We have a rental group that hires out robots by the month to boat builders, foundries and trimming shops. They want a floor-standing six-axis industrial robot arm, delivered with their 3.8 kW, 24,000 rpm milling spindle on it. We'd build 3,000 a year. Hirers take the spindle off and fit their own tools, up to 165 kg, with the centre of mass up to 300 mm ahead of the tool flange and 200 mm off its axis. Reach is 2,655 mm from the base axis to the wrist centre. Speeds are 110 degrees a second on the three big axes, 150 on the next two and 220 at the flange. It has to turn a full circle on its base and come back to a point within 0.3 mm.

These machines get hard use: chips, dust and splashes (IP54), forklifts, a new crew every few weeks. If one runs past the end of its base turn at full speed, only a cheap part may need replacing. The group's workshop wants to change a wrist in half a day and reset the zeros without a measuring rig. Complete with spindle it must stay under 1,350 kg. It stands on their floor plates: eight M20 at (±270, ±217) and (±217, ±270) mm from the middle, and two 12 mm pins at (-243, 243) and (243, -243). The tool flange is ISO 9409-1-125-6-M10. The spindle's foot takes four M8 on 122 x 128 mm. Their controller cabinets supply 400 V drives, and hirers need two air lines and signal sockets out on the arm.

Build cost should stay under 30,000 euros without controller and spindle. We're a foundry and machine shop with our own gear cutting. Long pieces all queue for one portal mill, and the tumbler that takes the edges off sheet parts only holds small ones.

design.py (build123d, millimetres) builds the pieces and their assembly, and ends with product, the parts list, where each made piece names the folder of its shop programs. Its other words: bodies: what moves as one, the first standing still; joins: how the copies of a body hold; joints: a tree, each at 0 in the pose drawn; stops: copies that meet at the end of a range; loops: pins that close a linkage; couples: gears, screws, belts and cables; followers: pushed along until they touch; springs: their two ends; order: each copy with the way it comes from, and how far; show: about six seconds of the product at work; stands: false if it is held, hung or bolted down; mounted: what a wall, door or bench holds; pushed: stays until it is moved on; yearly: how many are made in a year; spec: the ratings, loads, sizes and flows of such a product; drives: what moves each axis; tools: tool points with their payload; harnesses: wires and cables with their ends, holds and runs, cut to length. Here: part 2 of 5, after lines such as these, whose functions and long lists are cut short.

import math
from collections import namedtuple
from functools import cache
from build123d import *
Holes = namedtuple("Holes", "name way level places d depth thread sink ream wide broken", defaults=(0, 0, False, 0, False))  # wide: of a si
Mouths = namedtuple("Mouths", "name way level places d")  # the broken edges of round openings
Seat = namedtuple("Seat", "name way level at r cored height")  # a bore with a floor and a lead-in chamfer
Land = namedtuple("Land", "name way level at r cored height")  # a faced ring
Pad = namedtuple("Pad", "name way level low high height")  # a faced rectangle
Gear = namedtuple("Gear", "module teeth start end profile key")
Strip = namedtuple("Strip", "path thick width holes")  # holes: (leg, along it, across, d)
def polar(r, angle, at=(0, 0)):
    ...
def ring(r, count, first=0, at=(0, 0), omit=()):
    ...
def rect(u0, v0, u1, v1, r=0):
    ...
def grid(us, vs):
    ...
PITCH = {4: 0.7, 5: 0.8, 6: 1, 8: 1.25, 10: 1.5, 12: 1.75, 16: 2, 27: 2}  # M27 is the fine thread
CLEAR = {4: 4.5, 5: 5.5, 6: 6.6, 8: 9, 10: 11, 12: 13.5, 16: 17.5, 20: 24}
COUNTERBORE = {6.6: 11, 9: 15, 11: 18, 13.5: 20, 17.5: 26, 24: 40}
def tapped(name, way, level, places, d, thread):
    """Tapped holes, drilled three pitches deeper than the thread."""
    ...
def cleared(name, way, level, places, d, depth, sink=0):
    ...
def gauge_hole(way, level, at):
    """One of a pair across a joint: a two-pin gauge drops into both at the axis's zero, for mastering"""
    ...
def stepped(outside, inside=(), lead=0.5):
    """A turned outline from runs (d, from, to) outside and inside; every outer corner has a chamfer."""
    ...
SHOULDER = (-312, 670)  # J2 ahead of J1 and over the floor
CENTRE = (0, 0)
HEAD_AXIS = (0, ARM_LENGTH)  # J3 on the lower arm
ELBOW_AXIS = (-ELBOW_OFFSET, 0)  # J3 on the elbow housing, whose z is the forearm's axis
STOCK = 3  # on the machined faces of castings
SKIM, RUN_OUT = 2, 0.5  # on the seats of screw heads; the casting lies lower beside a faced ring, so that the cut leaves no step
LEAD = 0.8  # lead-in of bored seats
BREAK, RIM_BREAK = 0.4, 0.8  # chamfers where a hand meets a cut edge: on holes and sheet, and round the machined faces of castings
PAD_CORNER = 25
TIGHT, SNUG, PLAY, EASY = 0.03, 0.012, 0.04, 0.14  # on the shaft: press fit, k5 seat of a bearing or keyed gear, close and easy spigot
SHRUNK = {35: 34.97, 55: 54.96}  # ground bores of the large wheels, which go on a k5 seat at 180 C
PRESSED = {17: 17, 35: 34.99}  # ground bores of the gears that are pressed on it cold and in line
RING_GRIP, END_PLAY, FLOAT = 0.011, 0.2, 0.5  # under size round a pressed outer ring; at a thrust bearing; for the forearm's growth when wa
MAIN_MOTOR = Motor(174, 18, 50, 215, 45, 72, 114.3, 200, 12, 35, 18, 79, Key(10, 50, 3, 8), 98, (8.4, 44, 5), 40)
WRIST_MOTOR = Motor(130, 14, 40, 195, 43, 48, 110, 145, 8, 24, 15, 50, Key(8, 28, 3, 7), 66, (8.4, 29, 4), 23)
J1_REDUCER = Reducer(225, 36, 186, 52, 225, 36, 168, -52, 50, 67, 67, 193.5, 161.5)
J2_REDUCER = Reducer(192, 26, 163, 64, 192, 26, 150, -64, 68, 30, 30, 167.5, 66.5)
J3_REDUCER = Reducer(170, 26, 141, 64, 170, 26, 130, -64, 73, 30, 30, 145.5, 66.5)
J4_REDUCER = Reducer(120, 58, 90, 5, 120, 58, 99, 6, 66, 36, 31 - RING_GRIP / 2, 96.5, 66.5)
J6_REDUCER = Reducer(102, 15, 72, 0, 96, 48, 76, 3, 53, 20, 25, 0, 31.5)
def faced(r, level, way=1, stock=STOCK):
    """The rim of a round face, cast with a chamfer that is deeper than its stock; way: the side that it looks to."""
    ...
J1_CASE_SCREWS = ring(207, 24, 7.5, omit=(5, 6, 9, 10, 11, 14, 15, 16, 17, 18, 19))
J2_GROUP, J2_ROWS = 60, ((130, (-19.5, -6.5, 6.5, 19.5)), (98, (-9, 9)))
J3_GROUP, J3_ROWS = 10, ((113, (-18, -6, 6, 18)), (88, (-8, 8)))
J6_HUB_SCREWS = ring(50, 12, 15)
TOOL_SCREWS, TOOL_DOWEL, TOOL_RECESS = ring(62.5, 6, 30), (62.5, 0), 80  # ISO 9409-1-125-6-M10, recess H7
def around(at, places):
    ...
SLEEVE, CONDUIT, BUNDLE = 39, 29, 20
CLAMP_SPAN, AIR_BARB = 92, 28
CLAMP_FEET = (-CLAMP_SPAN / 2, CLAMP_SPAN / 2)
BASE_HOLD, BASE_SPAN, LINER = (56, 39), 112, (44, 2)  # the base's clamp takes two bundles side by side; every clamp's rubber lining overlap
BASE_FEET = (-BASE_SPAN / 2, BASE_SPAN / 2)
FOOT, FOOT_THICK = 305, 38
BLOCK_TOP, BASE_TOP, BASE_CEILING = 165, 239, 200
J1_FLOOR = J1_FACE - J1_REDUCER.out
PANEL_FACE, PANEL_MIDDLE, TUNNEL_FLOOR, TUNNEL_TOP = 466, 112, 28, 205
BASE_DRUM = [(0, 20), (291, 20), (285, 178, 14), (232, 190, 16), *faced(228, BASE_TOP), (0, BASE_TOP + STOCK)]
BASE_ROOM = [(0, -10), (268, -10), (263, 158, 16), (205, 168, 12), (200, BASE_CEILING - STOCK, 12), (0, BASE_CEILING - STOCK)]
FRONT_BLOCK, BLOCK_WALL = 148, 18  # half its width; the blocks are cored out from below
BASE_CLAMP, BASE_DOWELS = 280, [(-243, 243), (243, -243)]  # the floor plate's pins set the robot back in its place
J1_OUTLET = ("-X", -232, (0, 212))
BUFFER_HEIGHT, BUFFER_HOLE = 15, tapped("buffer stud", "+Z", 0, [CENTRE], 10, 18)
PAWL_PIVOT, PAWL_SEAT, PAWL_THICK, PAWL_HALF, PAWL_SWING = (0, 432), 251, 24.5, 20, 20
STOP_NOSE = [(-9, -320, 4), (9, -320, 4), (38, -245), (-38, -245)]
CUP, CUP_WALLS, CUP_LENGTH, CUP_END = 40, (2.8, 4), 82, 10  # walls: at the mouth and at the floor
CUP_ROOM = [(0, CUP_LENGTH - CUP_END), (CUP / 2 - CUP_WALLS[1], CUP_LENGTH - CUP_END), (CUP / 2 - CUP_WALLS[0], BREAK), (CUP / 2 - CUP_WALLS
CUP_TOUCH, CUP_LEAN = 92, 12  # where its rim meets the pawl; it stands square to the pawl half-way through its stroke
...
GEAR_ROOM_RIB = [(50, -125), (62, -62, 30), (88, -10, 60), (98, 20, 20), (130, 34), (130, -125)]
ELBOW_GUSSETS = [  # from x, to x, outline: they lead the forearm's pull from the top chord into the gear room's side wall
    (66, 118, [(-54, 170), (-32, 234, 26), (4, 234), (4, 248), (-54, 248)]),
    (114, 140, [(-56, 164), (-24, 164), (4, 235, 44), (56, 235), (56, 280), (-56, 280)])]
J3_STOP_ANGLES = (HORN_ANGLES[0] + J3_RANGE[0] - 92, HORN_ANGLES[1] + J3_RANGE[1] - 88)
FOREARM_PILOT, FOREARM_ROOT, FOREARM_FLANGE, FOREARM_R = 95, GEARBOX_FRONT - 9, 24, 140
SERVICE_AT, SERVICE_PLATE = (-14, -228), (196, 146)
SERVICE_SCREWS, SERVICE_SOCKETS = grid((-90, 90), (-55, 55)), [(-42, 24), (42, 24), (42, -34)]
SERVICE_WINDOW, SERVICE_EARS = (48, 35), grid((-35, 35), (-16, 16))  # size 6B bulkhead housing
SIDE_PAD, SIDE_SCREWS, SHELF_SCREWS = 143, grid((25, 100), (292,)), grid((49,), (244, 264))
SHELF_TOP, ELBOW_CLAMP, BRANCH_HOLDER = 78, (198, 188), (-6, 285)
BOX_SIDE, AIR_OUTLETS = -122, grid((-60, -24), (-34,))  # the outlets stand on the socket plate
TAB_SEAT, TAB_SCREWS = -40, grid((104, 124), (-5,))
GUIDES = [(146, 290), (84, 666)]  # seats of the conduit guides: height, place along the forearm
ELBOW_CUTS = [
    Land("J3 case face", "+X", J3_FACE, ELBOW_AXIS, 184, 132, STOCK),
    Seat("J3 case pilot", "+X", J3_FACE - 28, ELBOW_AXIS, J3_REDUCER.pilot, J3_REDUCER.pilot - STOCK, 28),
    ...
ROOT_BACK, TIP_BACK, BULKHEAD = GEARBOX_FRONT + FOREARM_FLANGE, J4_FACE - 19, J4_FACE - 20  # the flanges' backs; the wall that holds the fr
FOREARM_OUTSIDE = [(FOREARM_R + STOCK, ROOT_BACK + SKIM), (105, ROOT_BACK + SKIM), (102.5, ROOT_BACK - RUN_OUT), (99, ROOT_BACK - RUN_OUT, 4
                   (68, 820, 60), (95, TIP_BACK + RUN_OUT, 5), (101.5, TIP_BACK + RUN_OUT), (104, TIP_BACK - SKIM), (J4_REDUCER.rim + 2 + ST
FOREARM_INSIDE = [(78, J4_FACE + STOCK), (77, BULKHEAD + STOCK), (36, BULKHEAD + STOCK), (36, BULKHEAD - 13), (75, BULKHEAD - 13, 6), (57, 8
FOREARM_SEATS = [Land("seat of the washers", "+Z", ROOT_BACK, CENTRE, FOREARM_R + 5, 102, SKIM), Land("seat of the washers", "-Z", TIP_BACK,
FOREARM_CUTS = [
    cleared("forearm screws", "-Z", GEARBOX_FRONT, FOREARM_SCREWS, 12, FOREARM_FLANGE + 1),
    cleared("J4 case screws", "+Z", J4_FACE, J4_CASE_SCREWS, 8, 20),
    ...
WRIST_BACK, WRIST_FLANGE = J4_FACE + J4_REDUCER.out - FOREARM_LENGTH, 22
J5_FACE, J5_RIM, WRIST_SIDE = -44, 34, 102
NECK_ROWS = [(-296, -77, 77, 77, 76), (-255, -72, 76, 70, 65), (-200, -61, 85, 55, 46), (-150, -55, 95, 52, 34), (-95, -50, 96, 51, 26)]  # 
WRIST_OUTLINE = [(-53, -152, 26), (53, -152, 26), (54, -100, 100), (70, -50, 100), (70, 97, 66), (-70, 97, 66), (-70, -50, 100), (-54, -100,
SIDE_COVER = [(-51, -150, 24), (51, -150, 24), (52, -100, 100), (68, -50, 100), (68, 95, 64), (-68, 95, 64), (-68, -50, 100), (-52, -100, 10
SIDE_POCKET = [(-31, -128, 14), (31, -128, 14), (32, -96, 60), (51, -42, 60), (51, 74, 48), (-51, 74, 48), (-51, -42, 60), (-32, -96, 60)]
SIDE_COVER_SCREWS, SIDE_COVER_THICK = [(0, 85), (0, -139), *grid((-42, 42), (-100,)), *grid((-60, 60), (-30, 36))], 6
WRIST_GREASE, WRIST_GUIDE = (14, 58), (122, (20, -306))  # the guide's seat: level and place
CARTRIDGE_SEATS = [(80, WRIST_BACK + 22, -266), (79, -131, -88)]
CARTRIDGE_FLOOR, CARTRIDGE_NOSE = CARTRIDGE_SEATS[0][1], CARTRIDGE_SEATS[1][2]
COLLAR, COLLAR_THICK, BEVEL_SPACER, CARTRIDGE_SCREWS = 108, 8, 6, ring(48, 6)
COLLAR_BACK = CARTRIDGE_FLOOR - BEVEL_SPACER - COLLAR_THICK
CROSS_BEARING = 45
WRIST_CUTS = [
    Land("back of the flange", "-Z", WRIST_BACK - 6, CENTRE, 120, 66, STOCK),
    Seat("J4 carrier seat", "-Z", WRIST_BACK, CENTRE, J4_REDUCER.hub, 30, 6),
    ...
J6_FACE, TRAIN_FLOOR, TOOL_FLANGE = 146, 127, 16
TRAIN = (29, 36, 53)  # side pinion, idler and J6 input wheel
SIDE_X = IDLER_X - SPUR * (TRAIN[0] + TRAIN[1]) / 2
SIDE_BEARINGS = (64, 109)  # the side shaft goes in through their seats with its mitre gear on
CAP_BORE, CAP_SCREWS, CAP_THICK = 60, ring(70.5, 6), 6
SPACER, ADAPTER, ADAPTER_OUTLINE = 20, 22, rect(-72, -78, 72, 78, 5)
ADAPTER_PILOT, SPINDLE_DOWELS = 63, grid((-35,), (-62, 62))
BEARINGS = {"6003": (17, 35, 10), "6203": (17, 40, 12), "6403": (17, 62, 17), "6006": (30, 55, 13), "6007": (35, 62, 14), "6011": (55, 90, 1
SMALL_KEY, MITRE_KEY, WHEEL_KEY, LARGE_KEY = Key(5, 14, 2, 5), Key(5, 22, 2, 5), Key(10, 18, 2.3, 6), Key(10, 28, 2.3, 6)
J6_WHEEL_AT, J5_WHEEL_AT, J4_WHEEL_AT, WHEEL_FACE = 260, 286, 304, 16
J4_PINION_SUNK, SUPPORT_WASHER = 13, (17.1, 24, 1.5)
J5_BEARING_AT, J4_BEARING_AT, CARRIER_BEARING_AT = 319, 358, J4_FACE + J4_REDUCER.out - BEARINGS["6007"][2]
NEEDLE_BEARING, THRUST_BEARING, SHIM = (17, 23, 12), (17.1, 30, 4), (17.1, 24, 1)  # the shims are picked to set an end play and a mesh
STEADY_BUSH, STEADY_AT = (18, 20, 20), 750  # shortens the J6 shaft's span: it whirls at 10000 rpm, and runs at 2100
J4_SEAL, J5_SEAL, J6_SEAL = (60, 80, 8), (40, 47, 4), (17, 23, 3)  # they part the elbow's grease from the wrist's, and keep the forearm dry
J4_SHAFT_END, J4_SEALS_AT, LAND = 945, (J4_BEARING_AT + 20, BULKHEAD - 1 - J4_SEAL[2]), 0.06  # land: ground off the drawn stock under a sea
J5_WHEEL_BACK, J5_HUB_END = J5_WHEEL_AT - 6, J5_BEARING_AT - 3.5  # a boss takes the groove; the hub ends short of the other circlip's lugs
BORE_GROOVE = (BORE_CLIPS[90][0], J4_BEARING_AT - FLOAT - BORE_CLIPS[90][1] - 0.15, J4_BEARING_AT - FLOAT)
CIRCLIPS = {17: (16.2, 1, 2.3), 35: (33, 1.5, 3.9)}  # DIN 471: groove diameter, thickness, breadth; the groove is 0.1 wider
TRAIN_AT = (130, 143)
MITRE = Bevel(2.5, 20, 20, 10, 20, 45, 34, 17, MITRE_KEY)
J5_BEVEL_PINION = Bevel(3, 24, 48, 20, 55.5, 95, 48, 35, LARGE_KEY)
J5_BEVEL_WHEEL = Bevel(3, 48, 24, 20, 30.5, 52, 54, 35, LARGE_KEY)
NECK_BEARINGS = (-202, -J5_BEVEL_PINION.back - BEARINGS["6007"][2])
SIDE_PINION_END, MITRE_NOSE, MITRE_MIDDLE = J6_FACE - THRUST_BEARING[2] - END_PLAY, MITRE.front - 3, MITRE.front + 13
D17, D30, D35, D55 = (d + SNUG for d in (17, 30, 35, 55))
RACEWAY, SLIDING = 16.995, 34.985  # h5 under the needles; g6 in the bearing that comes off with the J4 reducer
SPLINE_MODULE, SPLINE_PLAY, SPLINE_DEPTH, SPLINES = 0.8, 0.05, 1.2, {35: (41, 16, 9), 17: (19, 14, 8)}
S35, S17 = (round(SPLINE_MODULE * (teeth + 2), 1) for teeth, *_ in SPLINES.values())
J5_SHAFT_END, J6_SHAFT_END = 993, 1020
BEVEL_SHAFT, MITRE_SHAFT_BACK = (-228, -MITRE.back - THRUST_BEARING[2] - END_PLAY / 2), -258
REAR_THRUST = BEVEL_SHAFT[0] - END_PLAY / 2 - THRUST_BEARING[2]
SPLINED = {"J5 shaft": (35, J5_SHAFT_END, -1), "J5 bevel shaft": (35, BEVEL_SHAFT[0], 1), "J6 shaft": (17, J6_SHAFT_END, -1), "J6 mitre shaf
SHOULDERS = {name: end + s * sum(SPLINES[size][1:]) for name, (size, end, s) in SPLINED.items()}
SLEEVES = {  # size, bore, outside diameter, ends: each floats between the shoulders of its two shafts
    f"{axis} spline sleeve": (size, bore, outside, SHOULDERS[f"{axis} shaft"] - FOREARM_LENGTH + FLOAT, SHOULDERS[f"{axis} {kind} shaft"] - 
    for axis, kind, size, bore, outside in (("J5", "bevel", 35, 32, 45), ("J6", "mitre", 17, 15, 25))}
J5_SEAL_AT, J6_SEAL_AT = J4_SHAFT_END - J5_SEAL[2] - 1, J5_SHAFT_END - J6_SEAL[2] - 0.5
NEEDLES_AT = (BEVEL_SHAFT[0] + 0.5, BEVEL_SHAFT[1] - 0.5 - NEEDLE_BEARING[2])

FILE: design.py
SHAFTS = {  # outline, and each key with its seat and its middle
    "J4 shaft": (stepped([(D55, 335, 376), (60 - LAND, 376, 392), (60, 392, 865), (60 - LAND, 865, 905), (D55, 905, J4_SHAFT_END)], [(44, 335, J5_SEAL_AT), (J5_SEAL[1], J5_SEAL_AT, J4_SHAFT_END)]),
                 [(WHEEL_KEY, 55, 346), (LARGE_KEY, 55, 922)]),
    "J5 shaft": (stepped([(D35, 299, 333), (40, 333, J5_SEAL_AT - 8), (40 - LAND, J5_SEAL_AT - 8, CARRIER_BEARING_AT - 1), (SLIDING, CARRIER_BEARING_AT - 1, SHOULDERS["J5 shaft"]), (S35, SHOULDERS["J5 shaft"], J5_SHAFT_END)],
                         [(STEADY_BUSH[1], 299, J6_SEAL_AT), (J6_SEAL[1], J6_SEAL_AT, J5_SHAFT_END)]), [(WHEEL_KEY, 35, 309.5)]),
    "J5 bevel shaft": (stepped([(S35, BEVEL_SHAFT[0], SHOULDERS["J5 bevel shaft"]), (D35, SHOULDERS["J5 bevel shaft"], NECK_BEARINGS[0] + BEARINGS["6007"][2]),
                                (40, NECK_BEARINGS[0] + BEARINGS["6007"][2], NECK_BEARINGS[1]), (D35, NECK_BEARINGS[1], BEVEL_SHAFT[1])],
                               [(NEEDLE_BEARING[1], BEVEL_SHAFT[0], NEEDLES_AT[0] + NEEDLE_BEARING[2]), (20, NEEDLES_AT[0] + NEEDLE_BEARING[2], NEEDLES_AT[1]), (NEEDLE_BEARING[1], NEEDLES_AT[1], BEVEL_SHAFT[1])]),
                       [(LARGE_KEY, 35, -80)]),
    "J6 shaft": (stepped([(D17, J6_WHEEL_AT - 3, 298), (18, 298, STEADY_AT - 10), (18 - LAND, STEADY_AT - 10, STEADY_AT + 30), (18, STEADY_AT + 30, J6_SEAL_AT - 10),
                          (RACEWAY, J6_SEAL_AT - 10, SHOULDERS["J6 shaft"]), (S17, SHOULDERS["J6 shaft"], J6_SHAFT_END)]), [(SMALL_KEY, 17, 272)]),
    "J6 mitre shaft": (stepped([(S17, MITRE_SHAFT_BACK, SHOULDERS["J6 mitre shaft"]), (RACEWAY, SHOULDERS["J6 mitre shaft"], -213), (18, -213, -65), (RACEWAY, -65, -MITRE.back), (D17, -MITRE.back, -MITRE_NOSE)]),
                       [(MITRE_KEY, 17, -MITRE_MIDDLE)]),
    "Cross shaft": (stepped([(D17, SIDE_X + MITRE_NOSE, SIDE_X + 57), (20, SIDE_X + 57, MITRE.front), (D17, MITRE.front, 65)]), [(MITRE_KEY, 17, SIDE_X + MITRE_MIDDLE), (MITRE_KEY, 17, MITRE_MIDDLE)]),
    "Side shaft": (stepped([(D17, MITRE_NOSE, MITRE.back + SHIM[2]), (D30, MITRE.back + SHIM[2], 77), (35, 77, 105), (28, 105, SIDE_BEARINGS[1]), (D17, SIDE_BEARINGS[1], J6_FACE - 0.5)]),
                   [(MITRE_KEY, 17, MITRE_MIDDLE), (SMALL_KEY, 17, 134)]),
}
CLIP_GROOVES = {  # size, the face that the circlip holds, the side on which it lies
    "J5 bevel shaft": [(35, -J5_BEVEL_PINION.front, 1)],
    "J6 mitre shaft": [(17, -MITRE.front, 1), (17, REAR_THRUST - SHIM[2], -1)],
    "Cross shaft": [(17, SIDE_X + MITRE.front, -1), (17, CROSS_BEARING + BEARINGS["6403"][2], 1)],
    "Side shaft": [(17, MITRE.front, -1)],
    "Idler pin": [(17, 13, 1)],
    "J5 input gear": [(35, J5_BEVEL_WHEEL.front + J5_FACE, -1)],
    "J6 shaft": [(17, J6_WHEEL_AT, -1)],
}


def spline_ends(name):
    size, end, s = SPLINED[name]
    return sorted((end, end + s * SPLINES[size][1]))


def grooves(name):
    """Each groove for a circlip or a hob's run-out, as its diameter and its two ends."""
    found = [(CIRCLIPS[size][0], face, face + side * (CIRCLIPS[size][1] + 0.1)) for size, face, side in CLIP_GROOVES.get(name, [])]
    if name in SPLINED:
        size, end, s = SPLINED[name]
        found.append((round(SPLINE_MODULE * (SPLINES[size][0] - 2.75), 1), end + s * SPLINES[size][1], SHOULDERS[name]))
    return [(d, *sorted(ends)) for d, *ends in found]


def tip(teeth, module=SPUR):
    return module * (teeth + 2)


def wrist_pinion(axis, at, sunk=0):
    """sunk: the depth of a recess that takes the end washer and its screw's head."""
    teeth, back, start, end = STAGES[axis][0], WRIST_MOTOR_FACE + WRIST_MOTOR.collar, at - 1, at + WHEEL_FACE + 1
    inside = [(WRIST_MOTOR.shaft, back, end - sunk)] + [(WRIST_MOTOR.washer[1] + 2, end - sunk, end)] * bool(sunk)
    return Gear(SPUR, teeth, start, end, stepped([(38, back, start), (tip(teeth), start, end)], inside), (WRIST_MOTOR.shaft, WRIST_MOTOR.key))


def wrist_wheel(axis, at, hub, inside, key, behind=()):
    teeth = STAGES[axis][1]
    return Gear(SPUR, teeth, at, at + WHEEL_FACE, stepped([*behind, (tip(teeth), at, at + WHEEL_FACE), *hub], inside), (inside[-1][0], key))


GEARS = {
    "Centre gear": Gear(J1_MODULE, J1_TEETH[1], 350, 374, stepped([(tip(J1_TEETH[1], J1_MODULE), 350, 374)], [(124, 350, 365), (250, 365, 374)]), None),
    "J1 pinion": Gear(J1_MODULE, J1_TEETH[0], 55, 81, stepped([(50, MAIN_MOTOR.collar, 55), (tip(J1_TEETH[0], J1_MODULE), 55, 81)], [(MAIN_MOTOR.shaft, MAIN_MOTOR.collar, 81)]), (MAIN_MOTOR.shaft, MAIN_MOTOR.key)),
    "J4 pinion": wrist_pinion("J4", J4_WHEEL_AT, J4_PINION_SUNK),
    "J5 pinion": wrist_pinion("J5", J5_WHEEL_AT),
    "J6 pinion": wrist_pinion("J6", J6_WHEEL_AT),
    "J4 wheel": wrist_wheel("J4", J4_WHEEL_AT, [(78, 320, 352), (65, 352, J4_BEARING_AT)], [(62 - RING_GRIP, J4_WHEEL_AT, 333), (SHRUNK[55], 333, J4_BEARING_AT)], WHEEL_KEY),
    "J5 wheel": wrist_wheel("J5", J5_WHEEL_AT, [(54, 302, J5_HUB_END), (40, J5_HUB_END, J5_BEARING_AT)], [(40 - RING_GRIP, J5_WHEEL_BACK, 298), (SHRUNK[35], 298, J5_BEARING_AT)], WHEEL_KEY,
                            behind=[(54, J5_WHEEL_BACK, J5_WHEEL_AT)]),
    "J6 wheel": wrist_wheel("J6", J6_WHEEL_AT, [(28, J6_WHEEL_AT + WHEEL_FACE, J5_WHEEL_AT - SUPPORT_WASHER[2])], [(PRESSED[17], J6_WHEEL_AT, J5_WHEEL_AT - SUPPORT_WASHER[2])], SMALL_KEY),
    "Side pinion": Gear(SPUR, TRAIN[0], TRAIN_AT[0], SIDE_PINION_END,
                        stepped([(30, 126, TRAIN_AT[0]), (tip(TRAIN[0]), TRAIN_AT[0], SIDE_PINION_END)], [(PRESSED[17], 126, SIDE_PINION_END)]), (17, SMALL_KEY)),
    "Idler gear": Gear(SPUR, TRAIN[1], *TRAIN_AT, stepped([(tip(TRAIN[1]), *TRAIN_AT)], [(35 - RING_GRIP, TRAIN_AT[0], 140), (30, 140, TRAIN_AT[1])]), None),
    "J6 input wheel": Gear(SPUR, TRAIN[2], *TRAIN_AT, stepped([(tip(TRAIN[2]), *TRAIN_AT)], [(SHRUNK[35], *TRAIN_AT)]), (35, LARGE_KEY)),
}

# ---- Other turned pieces: outline and holes
NIPPLE_SEAT, TRUNNION_PIN_LENGTH, EYE_ON_PIN = 2, 56, BALANCER_X - HUB_FACE - 2
PIN_HOLES = [cleared("keeper screws", "+Z", 10, PIN_SCREWS, 6, 11, 4), Seat("nipple recess", "+Z", NIPPLE_SEAT, CENTRE, 14, 0, 10 - NIPPLE_SEAT)]
GREASE_WAY = tapped("grease way", "+Z", NIPPLE_SEAT, [CENTRE], 10, 10)
CRANK_PIN_LENGTH = HUB_FACE - HUB_SIDE - 4
TURNED = {
    "Cable tube": (stepped([(TUBE + 0.09, TUBE_ENDS[0], J1_FLOOR), (110, J1_FLOOR, J1_FLOOR + 30), (TUBE, J1_FLOOR + 30, TUBE_ENDS[1])], [(TUBE_BORE, *TUBE_ENDS)], 1.5), []),
    "Balancer cover": (stepped([(SPRING_PILOT, -18, -6), (2 * COVER_PILOT - EASY, -6, 0), (2 * CASE_R - 4, 0, COVER_THICK), (84, COVER_THICK, 44)], [(GUIDE, -18, 44)], 1),
                       [cleared("cover screws", "+Z", COVER_THICK, BALANCER_SCREWS, 12, COVER_THICK + 1, 9), Holes("vent", "+Z", COVER_THICK, [(0, -56)], 6, 43)]),
    "Guide tube": (stepped([(GUIDE, GUIDE_ENDS[0], GUIDE_ENDS[0] + 5), (60, GUIDE_ENDS[0] + 5, -18), (GUIDE + 0.08, -18, GUIDE_ENDS[1])],
                           [(ROD + 4, GUIDE_ENDS[0], GUIDE_ENDS[0] + ROD_BUSH), (ROD + 2, GUIDE_ENDS[0] + ROD_BUSH, GUIDE_ENDS[1] - ROD_BUSH), (ROD + 4, GUIDE_ENDS[1] - ROD_BUSH, GUIDE_ENDS[1])], 1), []),
    "Piston": (stepped([(228, -PISTON_THICK, 0), (179, 0, SPRINGS["Inner"][3]), (SPRING_PILOT, SPRINGS["Inner"][3], PISTON_HUB)], [(ROD_THREAD[0], -PISTON_THICK, PISTON_HUB)], 1), []),
    "Balancer rod": (stepped([(ROD_THREAD[0], -40, -7), (24, -7, 0), (ROD_GROUND, 0, ROD_LENGTH), (24, ROD_LENGTH, ROD_LENGTH + 7), (ROD_THREAD[0], ROD_LENGTH + 7, ROD_LENGTH + 36)], lead=1), []),
    "Crank pin": (stepped([(PIN - PLAY, -CRANK_PIN_LENGTH, 0), (PIN_HEAD, 0, 10)], lead=1),  # its grease comes out between the two bushes, on the side without load
                  [*PIN_HOLES, GREASE_WAY._replace(depth=NIPPLE_SEAT - EYE_ON_PIN + 1), Holes("grease way", "-X", -PIN / 2, [(0, EYE_ON_PIN)], 4, PIN / 2)]),
    "Trunnion pin": (stepped([(PIN - PLAY, -TRUNNION_PIN_LENGTH, 0), (PIN_HEAD, 0, 10)], lead=1), [*PIN_HOLES, GREASE_WAY._replace(depth=NIPPLE_SEAT + TRUNNION_PIN_LENGTH + 1)]),
    "Crush cup": (stepped([(CUP, 0, CUP_LENGTH)])[:-1] + CUP_ROOM,
                  [tapped("crush cup screw", "+Z", CUP_LENGTH, [CENTRE], 8, CUP_END + 3)]),
    "Bearing cartridge": (stepped([(COLLAR, COLLAR_BACK, COLLAR_BACK + COLLAR_THICK), (CARTRIDGE_SEATS[0][0] - PLAY, COLLAR_BACK + COLLAR_THICK, CARTRIDGE_SEATS[0][2]),
                                   (CARTRIDGE_SEATS[1][0] - PLAY, CARTRIDGE_SEATS[0][2], CARTRIDGE_NOSE)], [(54, COLLAR_BACK, NECK_BEARINGS[0]), (BEARINGS["6007"][1], NECK_BEARINGS[0], CARTRIDGE_NOSE)]),
                          [cleared("cartridge screws", "-Z", COLLAR_BACK, CARTRIDGE_SCREWS, 6, COLLAR_THICK + 1), tapped("jacking holes", "-Z", COLLAR_BACK, ring(48, 2, 90), 6, COLLAR_THICK + 2)]),
    "Bearing spacer": (stepped([(61.9, 0, WRIST_SIDE - CROSS_BEARING - 17.1)], [(53, 0, WRIST_SIDE - CROSS_BEARING - 17.1)]), []),
    "Bevel spacer": (stepped([(COLLAR, 0, BEVEL_SPACER)], [(CARTRIDGE_SEATS[0][0] + 0.5, 0, BEVEL_SPACER)]),  # faced to set the mesh
                     [cleared("cartridge screws", "+Z", BEVEL_SPACER, CARTRIDGE_SCREWS, 6, BEVEL_SPACER + 1)]),
    **{name: (stepped([(outside, *ends)], [(bore, *ends)]), []) for name, (_, bore, outside, *ends) in SLEEVES.items()},
    "Idler pin": (stepped([(12 + TIGHT, -13, 0), (22, 0, 3), (17 - SNUG, 3, 16)]), []),
    "Wrist cap": (stepped([(2 * CAP_BORE + 2 - EASY, -8, 0), (152, 0, CAP_THICK)], [(108, -8, -3), (0, -3, CAP_THICK)], 1),
                  [cleared("cap screws", "+Z", CAP_THICK, CAP_SCREWS, 5, CAP_THICK + 1), tapped("grease port", "+Z", CAP_THICK, [CENTRE], 8, 12)]),
    "Tool flange": (stepped([(2 * J6_REDUCER.mouth - PLAY, -TOOL_FLANGE - 4, -TOOL_FLANGE), (160, -TOOL_FLANGE, 0)], [(0, -TOOL_FLANGE - 4, -8), (TOOL_RECESS, -8, 0)], 1),  # ISO 9409-1-125-6-M10
                    [cleared("J6 carrier screws", "+Z", 0, J6_HUB_SCREWS, 8, TOOL_FLANGE + 1, 8.5), tapped("tool screws", "+Z", 0, TOOL_SCREWS, 10, TOOL_FLANGE + 3), Holes("dowel hole", "+Z", 0, [TOOL_DOWEL], 10, TOOL_FLANGE + 2, ream=True),
                     gauge_hole("+X", 80, (0, -TOOL_FLANGE / 2))]),
    "Tool spacer": (stepped([(TOOL_RECESS - PLAY, -5, 0), (150, 0, SPACER), (ADAPTER_PILOT - PLAY, SPACER, SPACER + 5)], [(40, -5, SPACER + 5)], 1),
                    [cleared("tool screws", "+Z", SPACER, TOOL_SCREWS, 10, SPACER + 1), Holes("dowel hole", "+Z", SPACER, [TOOL_DOWEL], 10, SPACER + 2, ream=True)]),
}


# ---- Bent strips, by the middle line of their section
def hat(inside, rise, span, thick, width, rows):
    """A hat section over a room of inside x rise, with screw holes span apart."""
    side, end, low = (inside + thick) / 2, span / 2 + 10, thick / 2
    path = [(-end, low), (-side, low), (-side, rise + low), (side, rise + low), (side, low), (end, low)]
    return Strip(path, thick, width, [(leg, along, z, CLEAR[6]) for leg, along in ((0, 10), (4, span / 2 - side)) for z in rows])


SHEET, PLATE, POST_THICK, POST_SLANT, POST_REACH = 3, 6, 8, 25, 151
TRAY_ROOM, TRAY_LENGTH, TRAY_AT = (276, 60), 440, 90  # a trough with turned-out lips keeps the bundles under the cable tube and off the floor


def angle_bracket(foot, leg, width, screws):
    return Strip([(-12, PLATE / 2), (foot, PLATE / 2), (foot, leg)], PLATE, width, [(0, 12, z, CLEAR[6]) for z in screws])


STRIPS = {
    "Sleeve clamp": hat(SLEEVE, SLEEVE, CLAMP_SPAN, SHEET, 36, (0,)),
    "Base clamp": hat(*BASE_HOLD, BASE_SPAN, SHEET, 36, (0,)),
    "Cable tray": hat(*TRAY_ROOM, TRAY_ROOM[0] + 28, SHEET, TRAY_LENGTH, ())._replace(  # the pair of holes at its free end drains it
        holes=[(2, (TRAY_ROOM[0] + SHEET) / 2 + u, s * (BASE_CLAMP - TRAY_AT), CLEAR[6]) for u, s in grid(BASE_FEET, (1, -1))]),
    "Cable cover": hat(112, 24, 2 * COVER_FEET, SHEET, COVER_LENGTH, (-75, 75)),
    "Conduit post": Strip([(-18, POST_THICK / 2), (26, POST_THICK / 2), polar(POST_REACH + 18, POST_SLANT, (26, POST_THICK / 2))], POST_THICK, 40, [(0, 18, 0, CLEAR[10])]),
    "Elbow guard": angle_bracket(26, 105, 122, (-37.5, 37.5)),
    "Clamp shelf": angle_bracket(SHELF_TOP - SHELF_SCREWS[0][0] - PLATE / 2, 76, 144, (-42, -62)),
    "Encoder guard": angle_bracket(26, 118, 56, (-2, 18)),
}
STRIP_THREADS = {"Conduit post": [(1, POST_REACH, 0, 8)], "Clamp shelf": [(1, ELBOW_CLAMP[0] - SIDE_PAD - PLATE / 2, 14 + z, 6) for z in CLAMP_FEET]}


def windows(places, size, r=3):
    return [rect(u - size[0] / 2, v - size[1] / 2, u + size[0] / 2, v + size[1] / 2, r) for u, v in places]


# ---- Flat plates: outline, thickness, holes, windows
PANEL_THREADS = [p for at in PANEL_SOCKETS for p in around(at, SOCKET_SCREWS)] + around(BATTERY_BOX, BATTERY_SCREWS)
SERVICE_THREADS = [p for at in SERVICE_SOCKETS for p in around(at, SERVICE_EARS)]
PLATES = {
    "Connector panel": (rect(-199, -101, 199, 101, 10), PLATE,
                        [cleared("panel screws", "+Z", PLATE, PANEL_SCREWS, 6, 7), tapped("socket screws", "+Z", PLATE, PANEL_THREADS, 4, 8), tapped("earth screw", "+Z", PLATE, [EARTH_STUD], 6, 9),
                         cleared("air inlets", "+Z", PLATE, AIR_INLETS, 16, 7)],
                        windows(PANEL_SOCKETS, PANEL_WINDOW) + windows([BATTERY_BOX], (86, 86), 14)),
    "Socket plate": (windows([CENTRE], SERVICE_PLATE, 8)[0], PLATE,
                     [cleared("plate screws", "+Z", PLATE, SERVICE_SCREWS, 6, 7), tapped("socket screws", "+Z", PLATE, SERVICE_THREADS, 4, 8), cleared("air outlets", "+Z", PLATE, AIR_OUTLETS, 16, 7)],
                     windows(SERVICE_SOCKETS, SERVICE_WINDOW)),
    "Balancer guard": (rect(250, 412, EAR_OUTSIDE, 520, 6), PLATE, [cleared("guard screws", "+Z", PLATE, GUARD_SCREWS, 8, 7)], []),
    "Wrist side cover": (SIDE_COVER, SIDE_COVER_THICK,
                         [cleared("cover screws", "+Z", SIDE_COVER_THICK, SIDE_COVER_SCREWS, 6, 7), tapped("grease port", "+Z", SIDE_COVER_THICK, [WRIST_GREASE], 8, 9)], []),
}
PANEL_GASKET = (PLATES["Connector panel"][0], GASKET, [cleared("panel screws", "+Z", GASKET, PANEL_SCREWS, 6, 3)], windows([CENTRE], (340, 160), 14))


# ---- Features. Each adds to, or cuts from, the part that is being built.
CUT = Mode.SUBTRACT


def spot(axis, level, at=CENTRE):
    u, v = at[:2]
    return Vector({"X": (level, u, v), "Y": (u, level, v), "Z": (u, v, level)}[axis[-1]])


def toward(way):
    return spot(way, -1 if way[0] == "-" else 1)


def seat(way, level, at=CENTRE):
    """The place of what stands on a face, with its z out of the face."""
    return Plane(spot(way, level, at), x_dir=spot(way, 0, (1, 0)), z_dir=toward(way)).location


def corners(points):
    """Each corner of an outline as one point, or as the start, middle and end of its arc."""
    flat, out = [Vector(*p[:2]) for p in points], []
    for a, b, c, p in zip(flat[-1:] + flat, flat, flat[1:] + flat[:1], points):
        if len(p) < 3 or not p[2]:
            out.append([b])
            continue
        u, v = (a - b).normalized(), (c - b).normalized()
        half = math.radians(u.get_angle(v)) / 2
        out.append([b + u * (p[2] / math.tan(half)), b + (u + v).normalized() * (p[2] / math.sin(half) - p[2]), b + v * (p[2] / math.tan(half))])
    return [[(q.X, q.Y) for q in corner] for corner in out]


def sketch(axis, level, points):
    turns = [[spot(axis, level, q) for q in corner] for corner in corners(points)]
    edges = []
    for here, after in zip(turns, turns[1:] + turns[:1]):
        if len(here) == 3:
            edges.append(Edge.make_three_point_arc(*here))
        if (after[0] - here[-1]).length > 1e-6:
            edges.append(Edge.make_line(here[-1], after[0]))
    return Face(Wire(edges))


def prism(axis, start, end, points, edge=0):
    solid = Solid.extrude(sketch(axis, start, points), spot(axis, end - start))
    return solid.fillet(edge, [e for e in solid.edges() if abs((e @ 0 - e @ 1).dot(toward(axis))) < 1e-6]) if edge else solid


def slab(axis, start, end, points, edge=0, mode=Mode.ADD):
    """Extrudes an outline; edge rounds both its rims."""
    add(prism(axis, start, end, points, edge), mode=mode)


def spun(profile):
    return Solid.revolve(sketch("Y", 0, profile), 360, Axis.Z)


def barrel(axis, profile, at=CENTRE, mode=Mode.ADD):
    """Revolves an outline of (radius, level) about an axis."""
    add(spun(profile).moved(seat(axis, 0, at)), mode=mode)


def boss(axis, start, end, r, at=CENTRE, bore=0, mode=Mode.ADD):
    barrel(axis, rect(bore, start, r, end), at, mode)


def faced_boss(way, level, height, r, at):
    add(spun([(0, -height), (r, -height), *faced(r, 0), (0, STOCK)]).moved(seat(way, level, at)))


def faced_slab(way, start, level, points, edge=0):
    """A pad with stock and a cast chamfer on its face; edge rounds its other rim."""
    solid = prism(way, start, level + (STOCK if way[0] == "+" else -STOCK), points)
    along = Axis((0, 0, 0), toward(way))
    solid = solid.chamfer(STOCK + RIM_BREAK, None, solid.faces().sort_by(along)[-1].edges())
    add(solid.fillet(edge, solid.faces().sort_by(along)[0].edges()) if edge else solid)


def blend(part, r):
    """Rounds the corners where the last feature meets the rest."""
    fillet(part.edges(Select.NEW), r)


def core_drill(d):
    return round(d - PITCH[d] + 0.01, 1)


def countersink(d):
    return [(d / 2 + BREAK + 0.5, 0.5), (d / 2, -BREAK)]


def drilled(c):
    runs = [(c.wide or COUNTERBORE[c.d], c.sink)] if c.sink else []
    runs += [(c.d, c.thread), (core_drill(c.d), c.depth)] if c.thread else [(c.d, c.depth)]
    wall = [p for (d, z), (_, above) in zip(runs, [(0, -0.5), *runs]) for p in ((d / 2, -above), (d / 2, -z))]
    mouth = countersink(runs[0][0]) if c.broken else wall[:1]
    return spun([(0, 0.5), *mouth, *wall[1:], (0, -c.depth - 0.18 * runs[-1][0])])


def machine(cuts):
    """Cuts faces and seats one by one, then all holes."""
    drills = []
    for c in cuts:
        if isinstance(c, Holes):
            drills += [drilled(c).moved(seat(c.way, c.level, at)) for at in c.places]
        elif isinstance(c, Mouths):
            add([spun([(0, 0.5), *countersink(c.d), (0, -BREAK)]).moved(seat(c.way, c.level, at)) for at in c.places], mode=CUT)
        elif isinstance(c, Pad):
            extrude(sketch(c.way, c.level, rect(*c.low, *c.high, PAD_CORNER)), c.height + 0.5, toward(c.way), mode=CUT)
        else:
            mouth = [(c.r, c.height - LEAD), (c.r + LEAD + 0.5, c.height + 0.5)] if isinstance(c, Seat) else [(c.r, c.height + 0.5)]
            inner = 0 if isinstance(c, Seat) else c.cored
            add(spun([(inner, 0), (c.r, 0), *mouth, (inner, c.height + 0.5)]).moved(seat(c.way, c.level, c.at)), mode=CUT)
    if drills:
        add(drills, mode=CUT)


def pear(r, lobe_r, lobe_x):
    """The outline round a circle at the origin and a smaller one at lobe_x."""
    angle = 180 - math.degrees(math.acos((r - lobe_r) / -lobe_x))
    big, small = [[Vector(*polar(q, s * angle, at)) for s in (1, -1)] for q, at in ((r, CENTRE), (lobe_r, (lobe_x, 0)))]
    return Face(Wire([Edge.make_three_point_arc(big[1], (r, 0), big[0]), Edge.make_line(big[0], small[0]),
                      Edge.make_three_point_arc(small[0], (lobe_x - lobe_r, 0), small[1]), Edge.make_line(small[1], big[1])]))


def radial(angle, r, ahead=0, at=CENTRE):
    """(y, z) at r from J2, angle forward from upright, and a little further on along the tangent."""
    return polar(ahead, 180 + angle, polar(r, 90 + angle, at))


def stop_seat(k):
    """The seat of the front (0) or rear (1) J2 buffer."""
    s = (1, -1)[k]
    return Plane(spot("X", STOP_X, radial(STOP_ANGLES[k], STOP_R, s * BUFFER_HEIGHT, SHOULDER)), z_dir=spot("X", 0, radial(STOP_ANGLES[k], 0, -s))).location


def elbow_buffer_seats():
    return [Plane(spot("X", J3_STOP_X, radial(a, J3_STOP_R, s * BUFFER_HEIGHT, ELBOW_AXIS)), z_dir=spot("X", 0, radial(a, 0, -s))).location for a, s in zip(J3_STOP_ANGLES, (-1, 1))]


def rim_seats():
    return [Plane(spot("X", J2_FACE - 10, radial(a, 205, at=SHOULDER)), z_dir=spot("X", 0, radial(a, 1))).location for a in RIM_ANGLES]

def tap_at(places, hole):
    """Tapped holes that lie along no axis."""
    add([drilled(hole).moved(at) for at in places], mode=CUT)


def pawl_place(side=0):
    return Pos(*PAWL_PIVOT, PAWL_SEAT) * Rot(0, 0, side * PAWL_SWING)


def cup_seats():
    return [pawl_place(s) * Pos(s * PAWL_HALF, -CUP_TOUCH, PAWL_THICK / 2) * Rot(0, 0, s * CUP_LEAN) * seat(way, s * CUP_LENGTH, (-CUP / 2, 0)) for way, s in (("-X", 1), ("+X", -1))]


def cheek_backs():
    return [at * seat("-Z", -PAWL_CHEEK) for at in cup_seats()]


# ---- Castings: each as it leaves the sand, and as machined
@cache
def cast_base():
    with BuildPart() as part:
        barrel("Z", BASE_DRUM)
        slab("Z", 10, BLOCK_TOP, rect(3 - FOOT, -185, FOOT - 3, 185, 14), 7)
        slab("Z", 10, BLOCK_TOP - 3, rect(-FRONT_BLOCK, 3 - FOOT, FRONT_BLOCK, 0, 36), 7)
        slab("Y", 120, 430, rect(-185, 10, 185, TUNNEL_TOP, 16))  # cable tunnel
        faced_slab("+Y", 412, PANEL_FACE, rect(-204, 8, 204, 216, 14), 4)
        faced_slab("-Z", FOOT_THICK, 0, rect(-FOOT, -FOOT, FOOT, FOOT, 42), 2.5)
        slab("X", J1_OUTLET[1], -215, rect(-13, 196, 13, BASE_TOP - 1, 5))
        barrel("Z", [(0, 195), (29, 195), *faced(26, PAWL_SEAT), (0, PAWL_SEAT + STOCK)], PAWL_PIVOT)
        slab("Z", 186, BRIDGE_TOP, BRIDGE, 6)
        for at, up in zip(cup_seats(), (-1, 1)):  # the crush cups' cheeks
            add(prism("X", -CHEEK_WIDTH / 2, CHEEK_WIDTH / 2, [(-36 * up, 0), (-36 * up, -PAWL_CHEEK - 12), (-10 * up, -PAWL_CHEEK, 3), (25 * up, -PAWL_CHEEK, 8), (25 * up, 0, 3)]).moved(at))
        barrel("Z", BASE_ROOM, mode=CUT)
        slab("Z", -30, BLOCK_TOP - BLOCK_WALL, rect(21 - FOOT, -167, FOOT - 21, 167, 10), 8, CUT)
        slab("Z", -30, BLOCK_TOP - 3 - BLOCK_WALL, rect(BLOCK_WALL - FRONT_BLOCK, 21 - FOOT, FRONT_BLOCK - BLOCK_WALL, 0, 36 - BLOCK_WALL), 8, CUT)
        slab("Y", 130, 480, rect(-168, TUNNEL_FLOOR, 168, 188, 14), mode=CUT)
        slab("Y", -320, -250, rect(-24, -20, 24, 86, 8), mode=CUT)  # grease drain window
        boss("Z", J1_FLOOR + STOCK, 260, J1_REDUCER.hub - STOCK, mode=CUT)
        boss("Z", 180, 260, TUBE / 2 - STOCK, mode=CUT)
    return part.part


def make_base():
    with BuildPart() as part:
        add(cast_base())
        machine(BASE_CUTS)
        tap_at(cheek_backs(), CHEEK_HOLE)
    return part.part


@cache
def cast_turret():
    with BuildPart() as part:
        barrel("X", CHEEK, SHOULDER)
        slab("X", -116, 66, PEDESTAL, 22)
        blend(part, 5)
        front, rear = STOP_ANGLES
        slab("X", 2, 69, [radial(front, 180, BUFFER_HEIGHT, SHOULDER), (*radial(front, 296, BUFFER_HEIGHT, SHOULDER), 12), (-440, 435, 120), (-270, 372), (-270, 480)], 7)
        slab("X", 4, 64, [radial(rear, 180, -BUFFER_HEIGHT, SHOULDER), (*radial(rear, 292, -BUFFER_HEIGHT, SHOULDER), 9), (-40, 590, 20), (-150, 510)], 7)
        barrel("Z", SKIRT)
        # The dog under the front of the skirt, and the pocketed collar over it
        add(Solid.revolve(sketch("Y", 0, [(234, 254, 4), (257, 254, 4), (260, 290), (232, 290)]), 78, Axis.Z).rotate(Axis.Z, -136))
        slab("Z", 254, 290, STOP_NOSE, 2)
        add(Solid.revolve(sketch("Y", 0, [(224, 390), (284, 390), (278, 438, 8), (226, 438, 8)]), 40, Axis.Z).rotate(Axis.Z, -86))
        add([prism("X", 236, 330, rect(-22, 313, 22, 366, 8), 6).rotate(Axis.Z, a) for a in SKIRT_POCKETS], mode=CUT)
        add([prism("X", 236, 330, rect(-24, DECK + 3, 24, 470, 8), 6).rotate(Axis.Z, a) for a in COLLAR_POCKETS], mode=CUT)
        add(Solid.revolve(sketch("Y", 0, [(268, 328, 3), (300, 328), (300, 362), (281, 362, 3)]), 30, Axis.Z).rotate(Axis.Z, -61), mode=CUT)  # shallow panel between the pockets
        # The balancer's cradle
        left, right = BALANCER_X - EAR_GAP, BALANCER_X + EAR_GAP
        slab("Z", 372, DECK, [(left - 12, 24), (220, 24), (268, -80), (right + 16, 24), (right + 16, 322), (left - 12, 322)])
        slab("X", EAR_OUTSIDE - EAR_THICK, EAR_OUTSIDE, EAR, 4)
        slab("X", BALANCER_X - EAR_GAP - EAR_THICK, BALANCER_X - EAR_GAP, [(90, 372, 5), *EAR[1:-1], (170, 655, 60)], 4)
        for y, low, high in SADDLES:
            slab("Y", y, y + EAR_THICK, [(left - 10, 385), (right + 10, 385), (right + 10, high), (BALANCER_X + 66, low, SADDLE_SEAT), (BALANCER_X - 66, low, SADDLE_SEAT), (left - 10, high)])
        slab("Y", EAR[0][0] + 1, EAR[0][0] + 1 + EAR_THICK, EAR_GUSSET)
        for way, level in zip(("-X", "+X"), EAR_FACES):
            faced_boss(way, level, 10, 48, TRUNNION)
        boss("X", THRUST_FACES[0] - 10, THRUST_FACES[0] + STOCK, THRUST_WASHER[1] / 2 - 1, TRUNNION)
        boss("X", THRUST_FACES[1] - STOCK, THRUST_FACES[1] + 10, THRUST_WASHER[1] / 2 - 1, TRUNNION)
        faced_slab("+Z", 385, J1_MOTOR_FACE, [(*p, 22) for p in ring(128, 4, 45, J1_MOTOR_AT)])
        barrel("Z", SKIRT_ROOM, mode=CUT)
        slab("X", -140, 42, PEDESTAL_ROOM, 10, CUT)
        add([prism("X", 150, 250, rect(-11, 316, 11, 366, 8), 6).rotate(Axis.Z, a) for a in (-60, -45, -30)], mode=CUT)
        barrel("X", CHEEK_SHROUD, SHOULDER, CUT)
        slab("X", J2_MOTOR_FACE - STOCK, 0, windows([SHOULDER], CHEEK_RIB)[0])
        barrel("X", CHEEK_ROOM, SHOULDER, CUT)
        boss("X", -40, 20, 54, SHOULDER, mode=CUT)
        boss("X", -60, 380, PIN / 2 - STOCK, TRUNNION, mode=CUT)
        boss("Z", 340, 440, 40, J1_MOTOR_AT, mode=CUT)
        boss("Z", 370, 400, 55, mode=CUT)
        add([spun(HEAD_ROOM).moved(Pos(*at)) for at in J1_CASE_SCREWS], mode=CUT)
    return part.part


def make_turret():
    with BuildPart() as part:
        add(cast_turret())
        machine(TURRET_CUTS)
        tap_at([stop_seat(0), stop_seat(1)], BUFFER_HOLE)
        tap_at(rim_seats(), RIM_HOLE)
    return part.part


def arm_section(row, wall=0):
    z, inner, front_inner, front_outer, rear = row
    return sketch("Z", z, [(inner + wall, front_inner + 1.4 * wall, 24 - wall), (ARM_FACE - wall, front_outer + wall, 24 - wall),
                           (ARM_FACE - wall, rear - wall, 24 - wall), (inner + wall, rear - wall, 24 - wall)])


def screw_pockets(at, first, floor, inner, outer, spread):
    """Three pockets, one over each group of carrier screws."""
    shape = [(inner, -spread + 6, 12), (outer, -spread, 20), (outer + 5, -spread / 3, 70), (outer + 5, spread / 3, 70), (outer, spread, 20), (inner, spread - 6, 12)]
    add([prism("X", floor, 320, [(*polar(r, first + 120 * k + a, at), corner) for r, a, corner in shape], 6) for k in range(3)], mode=CUT)


@cache
def arm_core():
    """The lower arm's hollow, with two core prints through its inner face"""
    with BuildPart() as part:
        loft([arm_section(row, ARM_WALL) for row in ARM_ROWS])
        barrel("X", [(0, 0), (226, 0), (226, 115), (190, 125), (190, 300), (0, 300)], mode=CUT)
        barrel("X", [(0, 0), (200, 0), (200, 192), (160, 204), (160, 300), (0, 300)], HEAD_AXIS, CUT)
        slab("Y", -48, 48, [(290, 280), (223, 470, 200), (223, 700, 200), (290, 940)], 20, CUT)
        for z in (360, 660):
            boss("X", 20, 170, 34, (-15, z))
    return part.part


@cache
def cast_lower_arm():
    with BuildPart() as part:
        loft([arm_section(row) for row in ARM_ROWS])
        front, rear = LUG_ANGLES
        slab("X", 2, 170, [radial(front, 190), (*radial(front, 308), 10), (-140, 300, 60), (-60, 330, 20), (-60, 190)], 8)
        slab("X", 2, 70, [radial(rear, 190), (*radial(rear, 292), 10), (90, 290, 30), (40, 290, 20), (40, 190)], 7)
        for angle, wall in zip(HORN_ANGLES, (-140, 108)):
            slab("X", J3_STOP_X - 22, J3_STOP_X + 24, [radial(angle, 160, at=HEAD_AXIS), (*radial(angle, J3_STOP_R + 29, at=HEAD_AXIS), 8), (wall, 760, 5)], 3)
        boss("X", -20, HUB_SIDE + 1, 212, mode=CUT)  # clears the turret's cheek
        slab("X", -20, HUB_SIDE + 1, rect(-200, 60, -150, 124), mode=CUT)  # blunts the edge that this leaves
        boss("X", 100, HEAD_SIDE + 1, 186, HEAD_AXIS, mode=CUT)  # clears the elbow housing
        barrel("X", [(0, HUB_SIDE), (HUB_R + 2, HUB_SIDE, 4), (HUB_R - 4, HUB_FACE, 11), (0, HUB_FACE)])
        barrel("X", [(0, HEAD_SIDE), (HEAD_R + 2, HEAD_SIDE, 4), (HEAD_R - 18, HEAD_FACE, 10), (0, HEAD_FACE)], HEAD_AXIS)
        barrel("X", [(0, HUB_DISH), (169, HUB_DISH, 3), (172, 290), (0, 290)], mode=CUT)
        slab("X", HUB_SIDE + 3, HUB_FACE - 2, [(150, -32, 30), (160, -84, 7), (CRANK[0] + CRANK_R, -28, 48), (CRANK[0] + CRANK_R, 28, 48), (160, 84, 7), (150, 32, 30)], 6)
        faced_boss("+X", HUB_FACE + 2, 24, 43, CRANK)
        for at in POSTS:
            barrel("X", [(0, 250), (23, 250), (19, POST_SEAT, 2), (0, POST_SEAT)], at)
        barrel("Y", [(0, 112), (17, 112), (15, REAR_PAD, 2), (0, REAR_PAD)], REAR_PAD_AT)  # pad on the rear edge
        level, z = ARM_CLAMPS[1]
        slab("X", 260, level, rect(-64, z - 24, 64, z + 24, 10), 3)
        # The fork for the balancer's rod
        slab("X", BALANCER_X - EYE_WIDTH / 2 - STOCK, BALANCER_X + EYE_WIDTH / 2 + STOCK, [(300, -130), (172, -130), (172, -50, 20), (155, -22, 30), (155, 22, 30), (172, 50, 20), (185, 130), (300, 130)], mode=CUT)
        boss("X", 90, 290, PIN / 2 - STOCK, CRANK, mode=CUT)
        slab("Y", -35, 35, [(300, 290), (236, 474, 200), (236, 698, 200), (300, 928)], 16, CUT)  # cable channel
        screw_pockets(CENTRE, J2_GROUP, HUB_FLOOR + HUB_GRIP + 2, 72, 158, 38)
        screw_pockets(HEAD_AXIS, J3_GROUP, HEAD_FLOOR + HEAD_GRIP + 2, 72, 133, 32)
        for at, floor, hub in ((CENTRE, HUB_FLOOR, J2_REDUCER.hub), (HEAD_AXIS, HEAD_FLOOR, J3_REDUCER.hub)):
            barrel("X", [(0, floor + 44), (38, floor + 44, 10), (50, 290), (0, 290)], at, CUT)
            barrel("X", [(0, 90), (hub + 3, 90), (hub + 3, floor - 10), (hub - STOCK, floor - 10), (hub - STOCK, floor - STOCK), (52, floor - STOCK), (48, floor + 12, 6), (0, floor + 12)], at, CUT)
        add([spun([(0, -9), (14, -9), (12, 8), (0, 8)]).moved(seat("X", floor, at)) for floor, _, places in TOOLING_HOLES for at in places], mode=CUT)
        add(arm_core(), mode=CUT)
    return part.part


def make_lower_arm():
    with BuildPart() as part:
        add(cast_lower_arm())
        machine(ARM_CUTS)
    return part.part


@cache
def cast_balancer_case():
    with BuildPart() as part:
        barrel("Z", CASE_OUTSIDE)
        barrel("X", [(0, -TRUNNION_FACE - STOCK), *faced(44, -TRUNNION_FACE, -1), *faced(44, TRUNNION_FACE), (0, TRUNNION_FACE + STOCK)])
        barrel("Z", CASE_INSIDE, mode=CUT)
        for way in ("+X", "-X"):  # the floors of the bush seats
            boss(way, BUSH_FLOOR - 7, CASE_R - 8, 34)
    return part.part


def make_balancer_case():
    with BuildPart() as part:
        add(cast_balancer_case())
        machine([Land("mouth", "+Z", CASE_MOUTH, CENTRE, 160, 0, STOCK), Seat("cover pilot", "+Z", 280, CENTRE, COVER_PILOT, 113, CASE_MOUTH - 280), *CASE_CUTS])
    return part.part


@cache
def cast_elbow_housing():
    with BuildPart() as part:
        slab("X", BOX_SIDE, 130, ELBOW_BOX, 9)
        slab("X", -106, J3_MOTOR_FACE + 4, ELBOW_BAY, mode=CUT)
        slab("X", -130, -100, ELBOW_SIDE, mode=CUT)
        slab("X", 40, 110, rect(-312, 30, -130, 180, 20), 10, CUT)
        slab("X", 40, 92, rect(-170, 60, -72, 190, 30), 14, CUT)
        for gusset in ELBOW_GUSSETS:
            slab("X", *gusset)
        lug = [[(*radial(a, r, s * BUFFER_HEIGHT, ELBOW_AXIS), 5) for r in (J3_STOP_R - 28, J3_STOP_R + 28)[::s]] for a, s in zip(J3_STOP_ANGLES, (-1, 1))]
        slab("X", 106, J3_STOP_X + 24, lug[0] + lug[1])
        for low, high in ((-296, -178), (-160, -108)):  # lightening pockets beside the reducer
            slab("X", 100, 170, rect(low, 196, high, 268, 14), 8, CUT)
        barrel("X", ELBOW_BARREL, ELBOW_AXIS)
        barrel("Z", [(0, GEARBOX_BACK), (FOREARM_R + 1, GEARBOX_BACK, 12), *faced(FOREARM_R, GEARBOX_FRONT), (0, GEARBOX_FRONT + STOCK)])
        for at in MOTOR_AT.values():
            faced_slab("-Z", 254, WRIST_MOTOR_FACE, [(*p, 14) for p in ring(96, 4, 45, at)])
            barrel("Z", [(0, 245), (64, 245), (52, 345, 20), (0, 345)], at)
        slab("X", 80, SIDE_PAD, rect(4, 233, 116, 322, 10), 4)
        slab("Y", -70, TAB_SEAT, rect(90, -26, 134, 12, 6))
        boss("Y", 125, GUIDES[0][0], 18, (0, GUIDES[0][1]))
        boss("X", -SIDE_PAD, -125, 18, BRANCH_HOLDER)
        barrel("X", ELBOW_ROOM, ELBOW_AXIS, CUT)
        boss("X", 40, 100, 54, ELBOW_AXIS, mode=CUT)
        add(spun(GEAR_ROOM) - prism("Z", 240, 330, GEAR_ROOM_RIB), mode=CUT)
        for at in MOTOR_AT.values():
            barrel("Z", [(0, 215), (41, 215), (41, 326, 8), (0, 326)], at, CUT)
        slab("Z", 260, 300, [(*p, 12) for p in around(SERVICE_AT, [(-83, -58), (83, -58), (83, 50), (-83, 50)])], mode=CUT)
    return part.part


def make_elbow_housing():
    with BuildPart() as part:
        add(cast_elbow_housing())
        machine(ELBOW_CUTS)
        tap_at(elbow_buffer_seats(), BUFFER_HOLE)
    return part.part


FOREARM_ENDS = (  # what the lathe leaves of each end
    stepped([(2 * FOREARM_PILOT - EASY, FOREARM_ROOT, GEARBOX_FRONT), (2 * FOREARM_R, GEARBOX_FRONT, 390)],
            [(90, FOREARM_ROOT, J4_BEARING_AT + 18 + FLOAT), (J4_SEAL[1], J4_BEARING_AT + 18 + FLOAT, J4_SEALS_AT[0] + J4_SEAL[2]), (70, J4_SEALS_AT[0] + J4_SEAL[2], 390)], LEAD),
    stepped([(2 * J4_REDUCER.rim + 4, 866, J4_FACE)],
            [(70, 866, J4_SEALS_AT[1]), (J4_SEAL[1], J4_SEALS_AT[1], BULKHEAD), (160, BULKHEAD, J4_FACE - 6), (2 * J4_REDUCER.pilot, J4_FACE - 6, J4_FACE)], LEAD))


@cache
def cast_forearm():
    back, front = GEARBOX_FRONT - STOCK, J4_FACE + STOCK
    with BuildPart() as part:
        barrel("Z", [(40, FOREARM_ROOT - STOCK), (FOREARM_PILOT + STOCK, FOREARM_ROOT - STOCK), (FOREARM_PILOT + STOCK, back), (FOREARM_R + STOCK, back), *FOREARM_OUTSIDE, (FOREARM_OUTSIDE[-1][0], front), *FOREARM_INSIDE])
        barrel("Y", [(0, 63), (22, 63), (18, GUIDES[1][0], 2), (0, GUIDES[1][0])], (0, GUIDES[1][1]))
        blend(part, 4)
    return part.part


def make_forearm():
    with BuildPart() as part:
        add(cast_forearm())
        for profile, (start, end) in zip(FOREARM_ENDS, ((330, 388), (868, 910))):
            add(spun(rect(0, start, 160, end)) - spun(profile), mode=CUT)
        boss("Z", *BORE_GROOVE[1:], BORE_GROOVE[0] / 2, mode=CUT)
        machine(FOREARM_SEATS + FOREARM_CUTS)
        for back in FOREARM_SEATS:
            chamfer(part.edges().filter_by(GeomType.CIRCLE).filter_by_position(Axis.Z, back.level - 0.1, back.level + 0.1).group_by(SortBy.RADIUS)[-1], RIM_BREAK)
    return part.part


@cache
def cast_wrist_body():
    with BuildPart() as part:
        loft([sketch("Z", z, rect(x0, -half, x1, half, r)) for z, x0, x1, half, r in NECK_ROWS])
        slab("X", -20, WRIST_SIDE + STOCK, WRIST_OUTLINE, 7)
        barrel("Z", [(0, WRIST_BACK - 6 - STOCK), *faced(115, WRIST_BACK - 6, -1), (114, WRIST_BACK + 8, 4), (102, WRIST_BACK + 12),
                     *faced(101, WRIST_BACK + WRIST_FLANGE, stock=SKIM), (81, WRIST_BACK + WRIST_FLANGE + SKIM), *grid((78.5, 0), (WRIST_BACK + WRIST_FLANGE - RUN_OUT,))])
        boss("X", 80, WRIST_GUIDE[0], 12.5, WRIST_GUIDE[1])
        boss("X", -90, J5_FACE - STOCK, 123, mode=CUT)  # clears the J5 reducer
        barrel("X", [(0, J5_FACE - STOCK), *faced(119, J5_FACE, -1), *faced(118, J5_FACE + J5_RIM, stock=SKIM), (96, J5_FACE + J5_RIM + SKIM, 1.5), (95, 22, 30), (60, 66), (0, 66)])
        boss("Z", WRIST_BACK - 20, WRIST_BACK - STOCK, J4_REDUCER.hub - STOCK, mode=CUT)
        # The way of the shafts, the bevel gears' room and the grease room under the side cover
        (rear, _, rear_end), (front, front_start, _) = [(d / 2 - STOCK, *ends) for d, *ends in CARTRIDGE_SEATS]
        barrel("Z", [(0, -330), (COLLAR / 2 - 1, -330), (COLLAR / 2 - 1, CARTRIDGE_FLOOR - STOCK), (rear, CARTRIDGE_FLOOR - STOCK), (rear, rear_end), (52, rear_end, 6), (43, -200, 30), (43, front_start),
                     (front, front_start + 12), (front, CARTRIDGE_NOSE), (42, CARTRIDGE_NOSE), (42, -50), (0, -50)], mode=CUT)
        barrel("X", [(0, J5_FACE - 10), (83, J5_FACE - 10), (82, 16, 20), (58, 42, 8), (28, 42), (28, 90), (0, 90)], mode=CUT)
        add(prism("X", 56, 130, SIDE_POCKET, 8) - spun(rect(0, 40, 42, 73)).moved(seat("X", 0)), mode=CUT)
        boss("X", 20, 70, 10, (0, 55), mode=CUT)
    return part.part


def make_wrist_body():
    with BuildPart() as part:
        add(cast_wrist_body())
        machine(WRIST_CUTS)
    return part.part
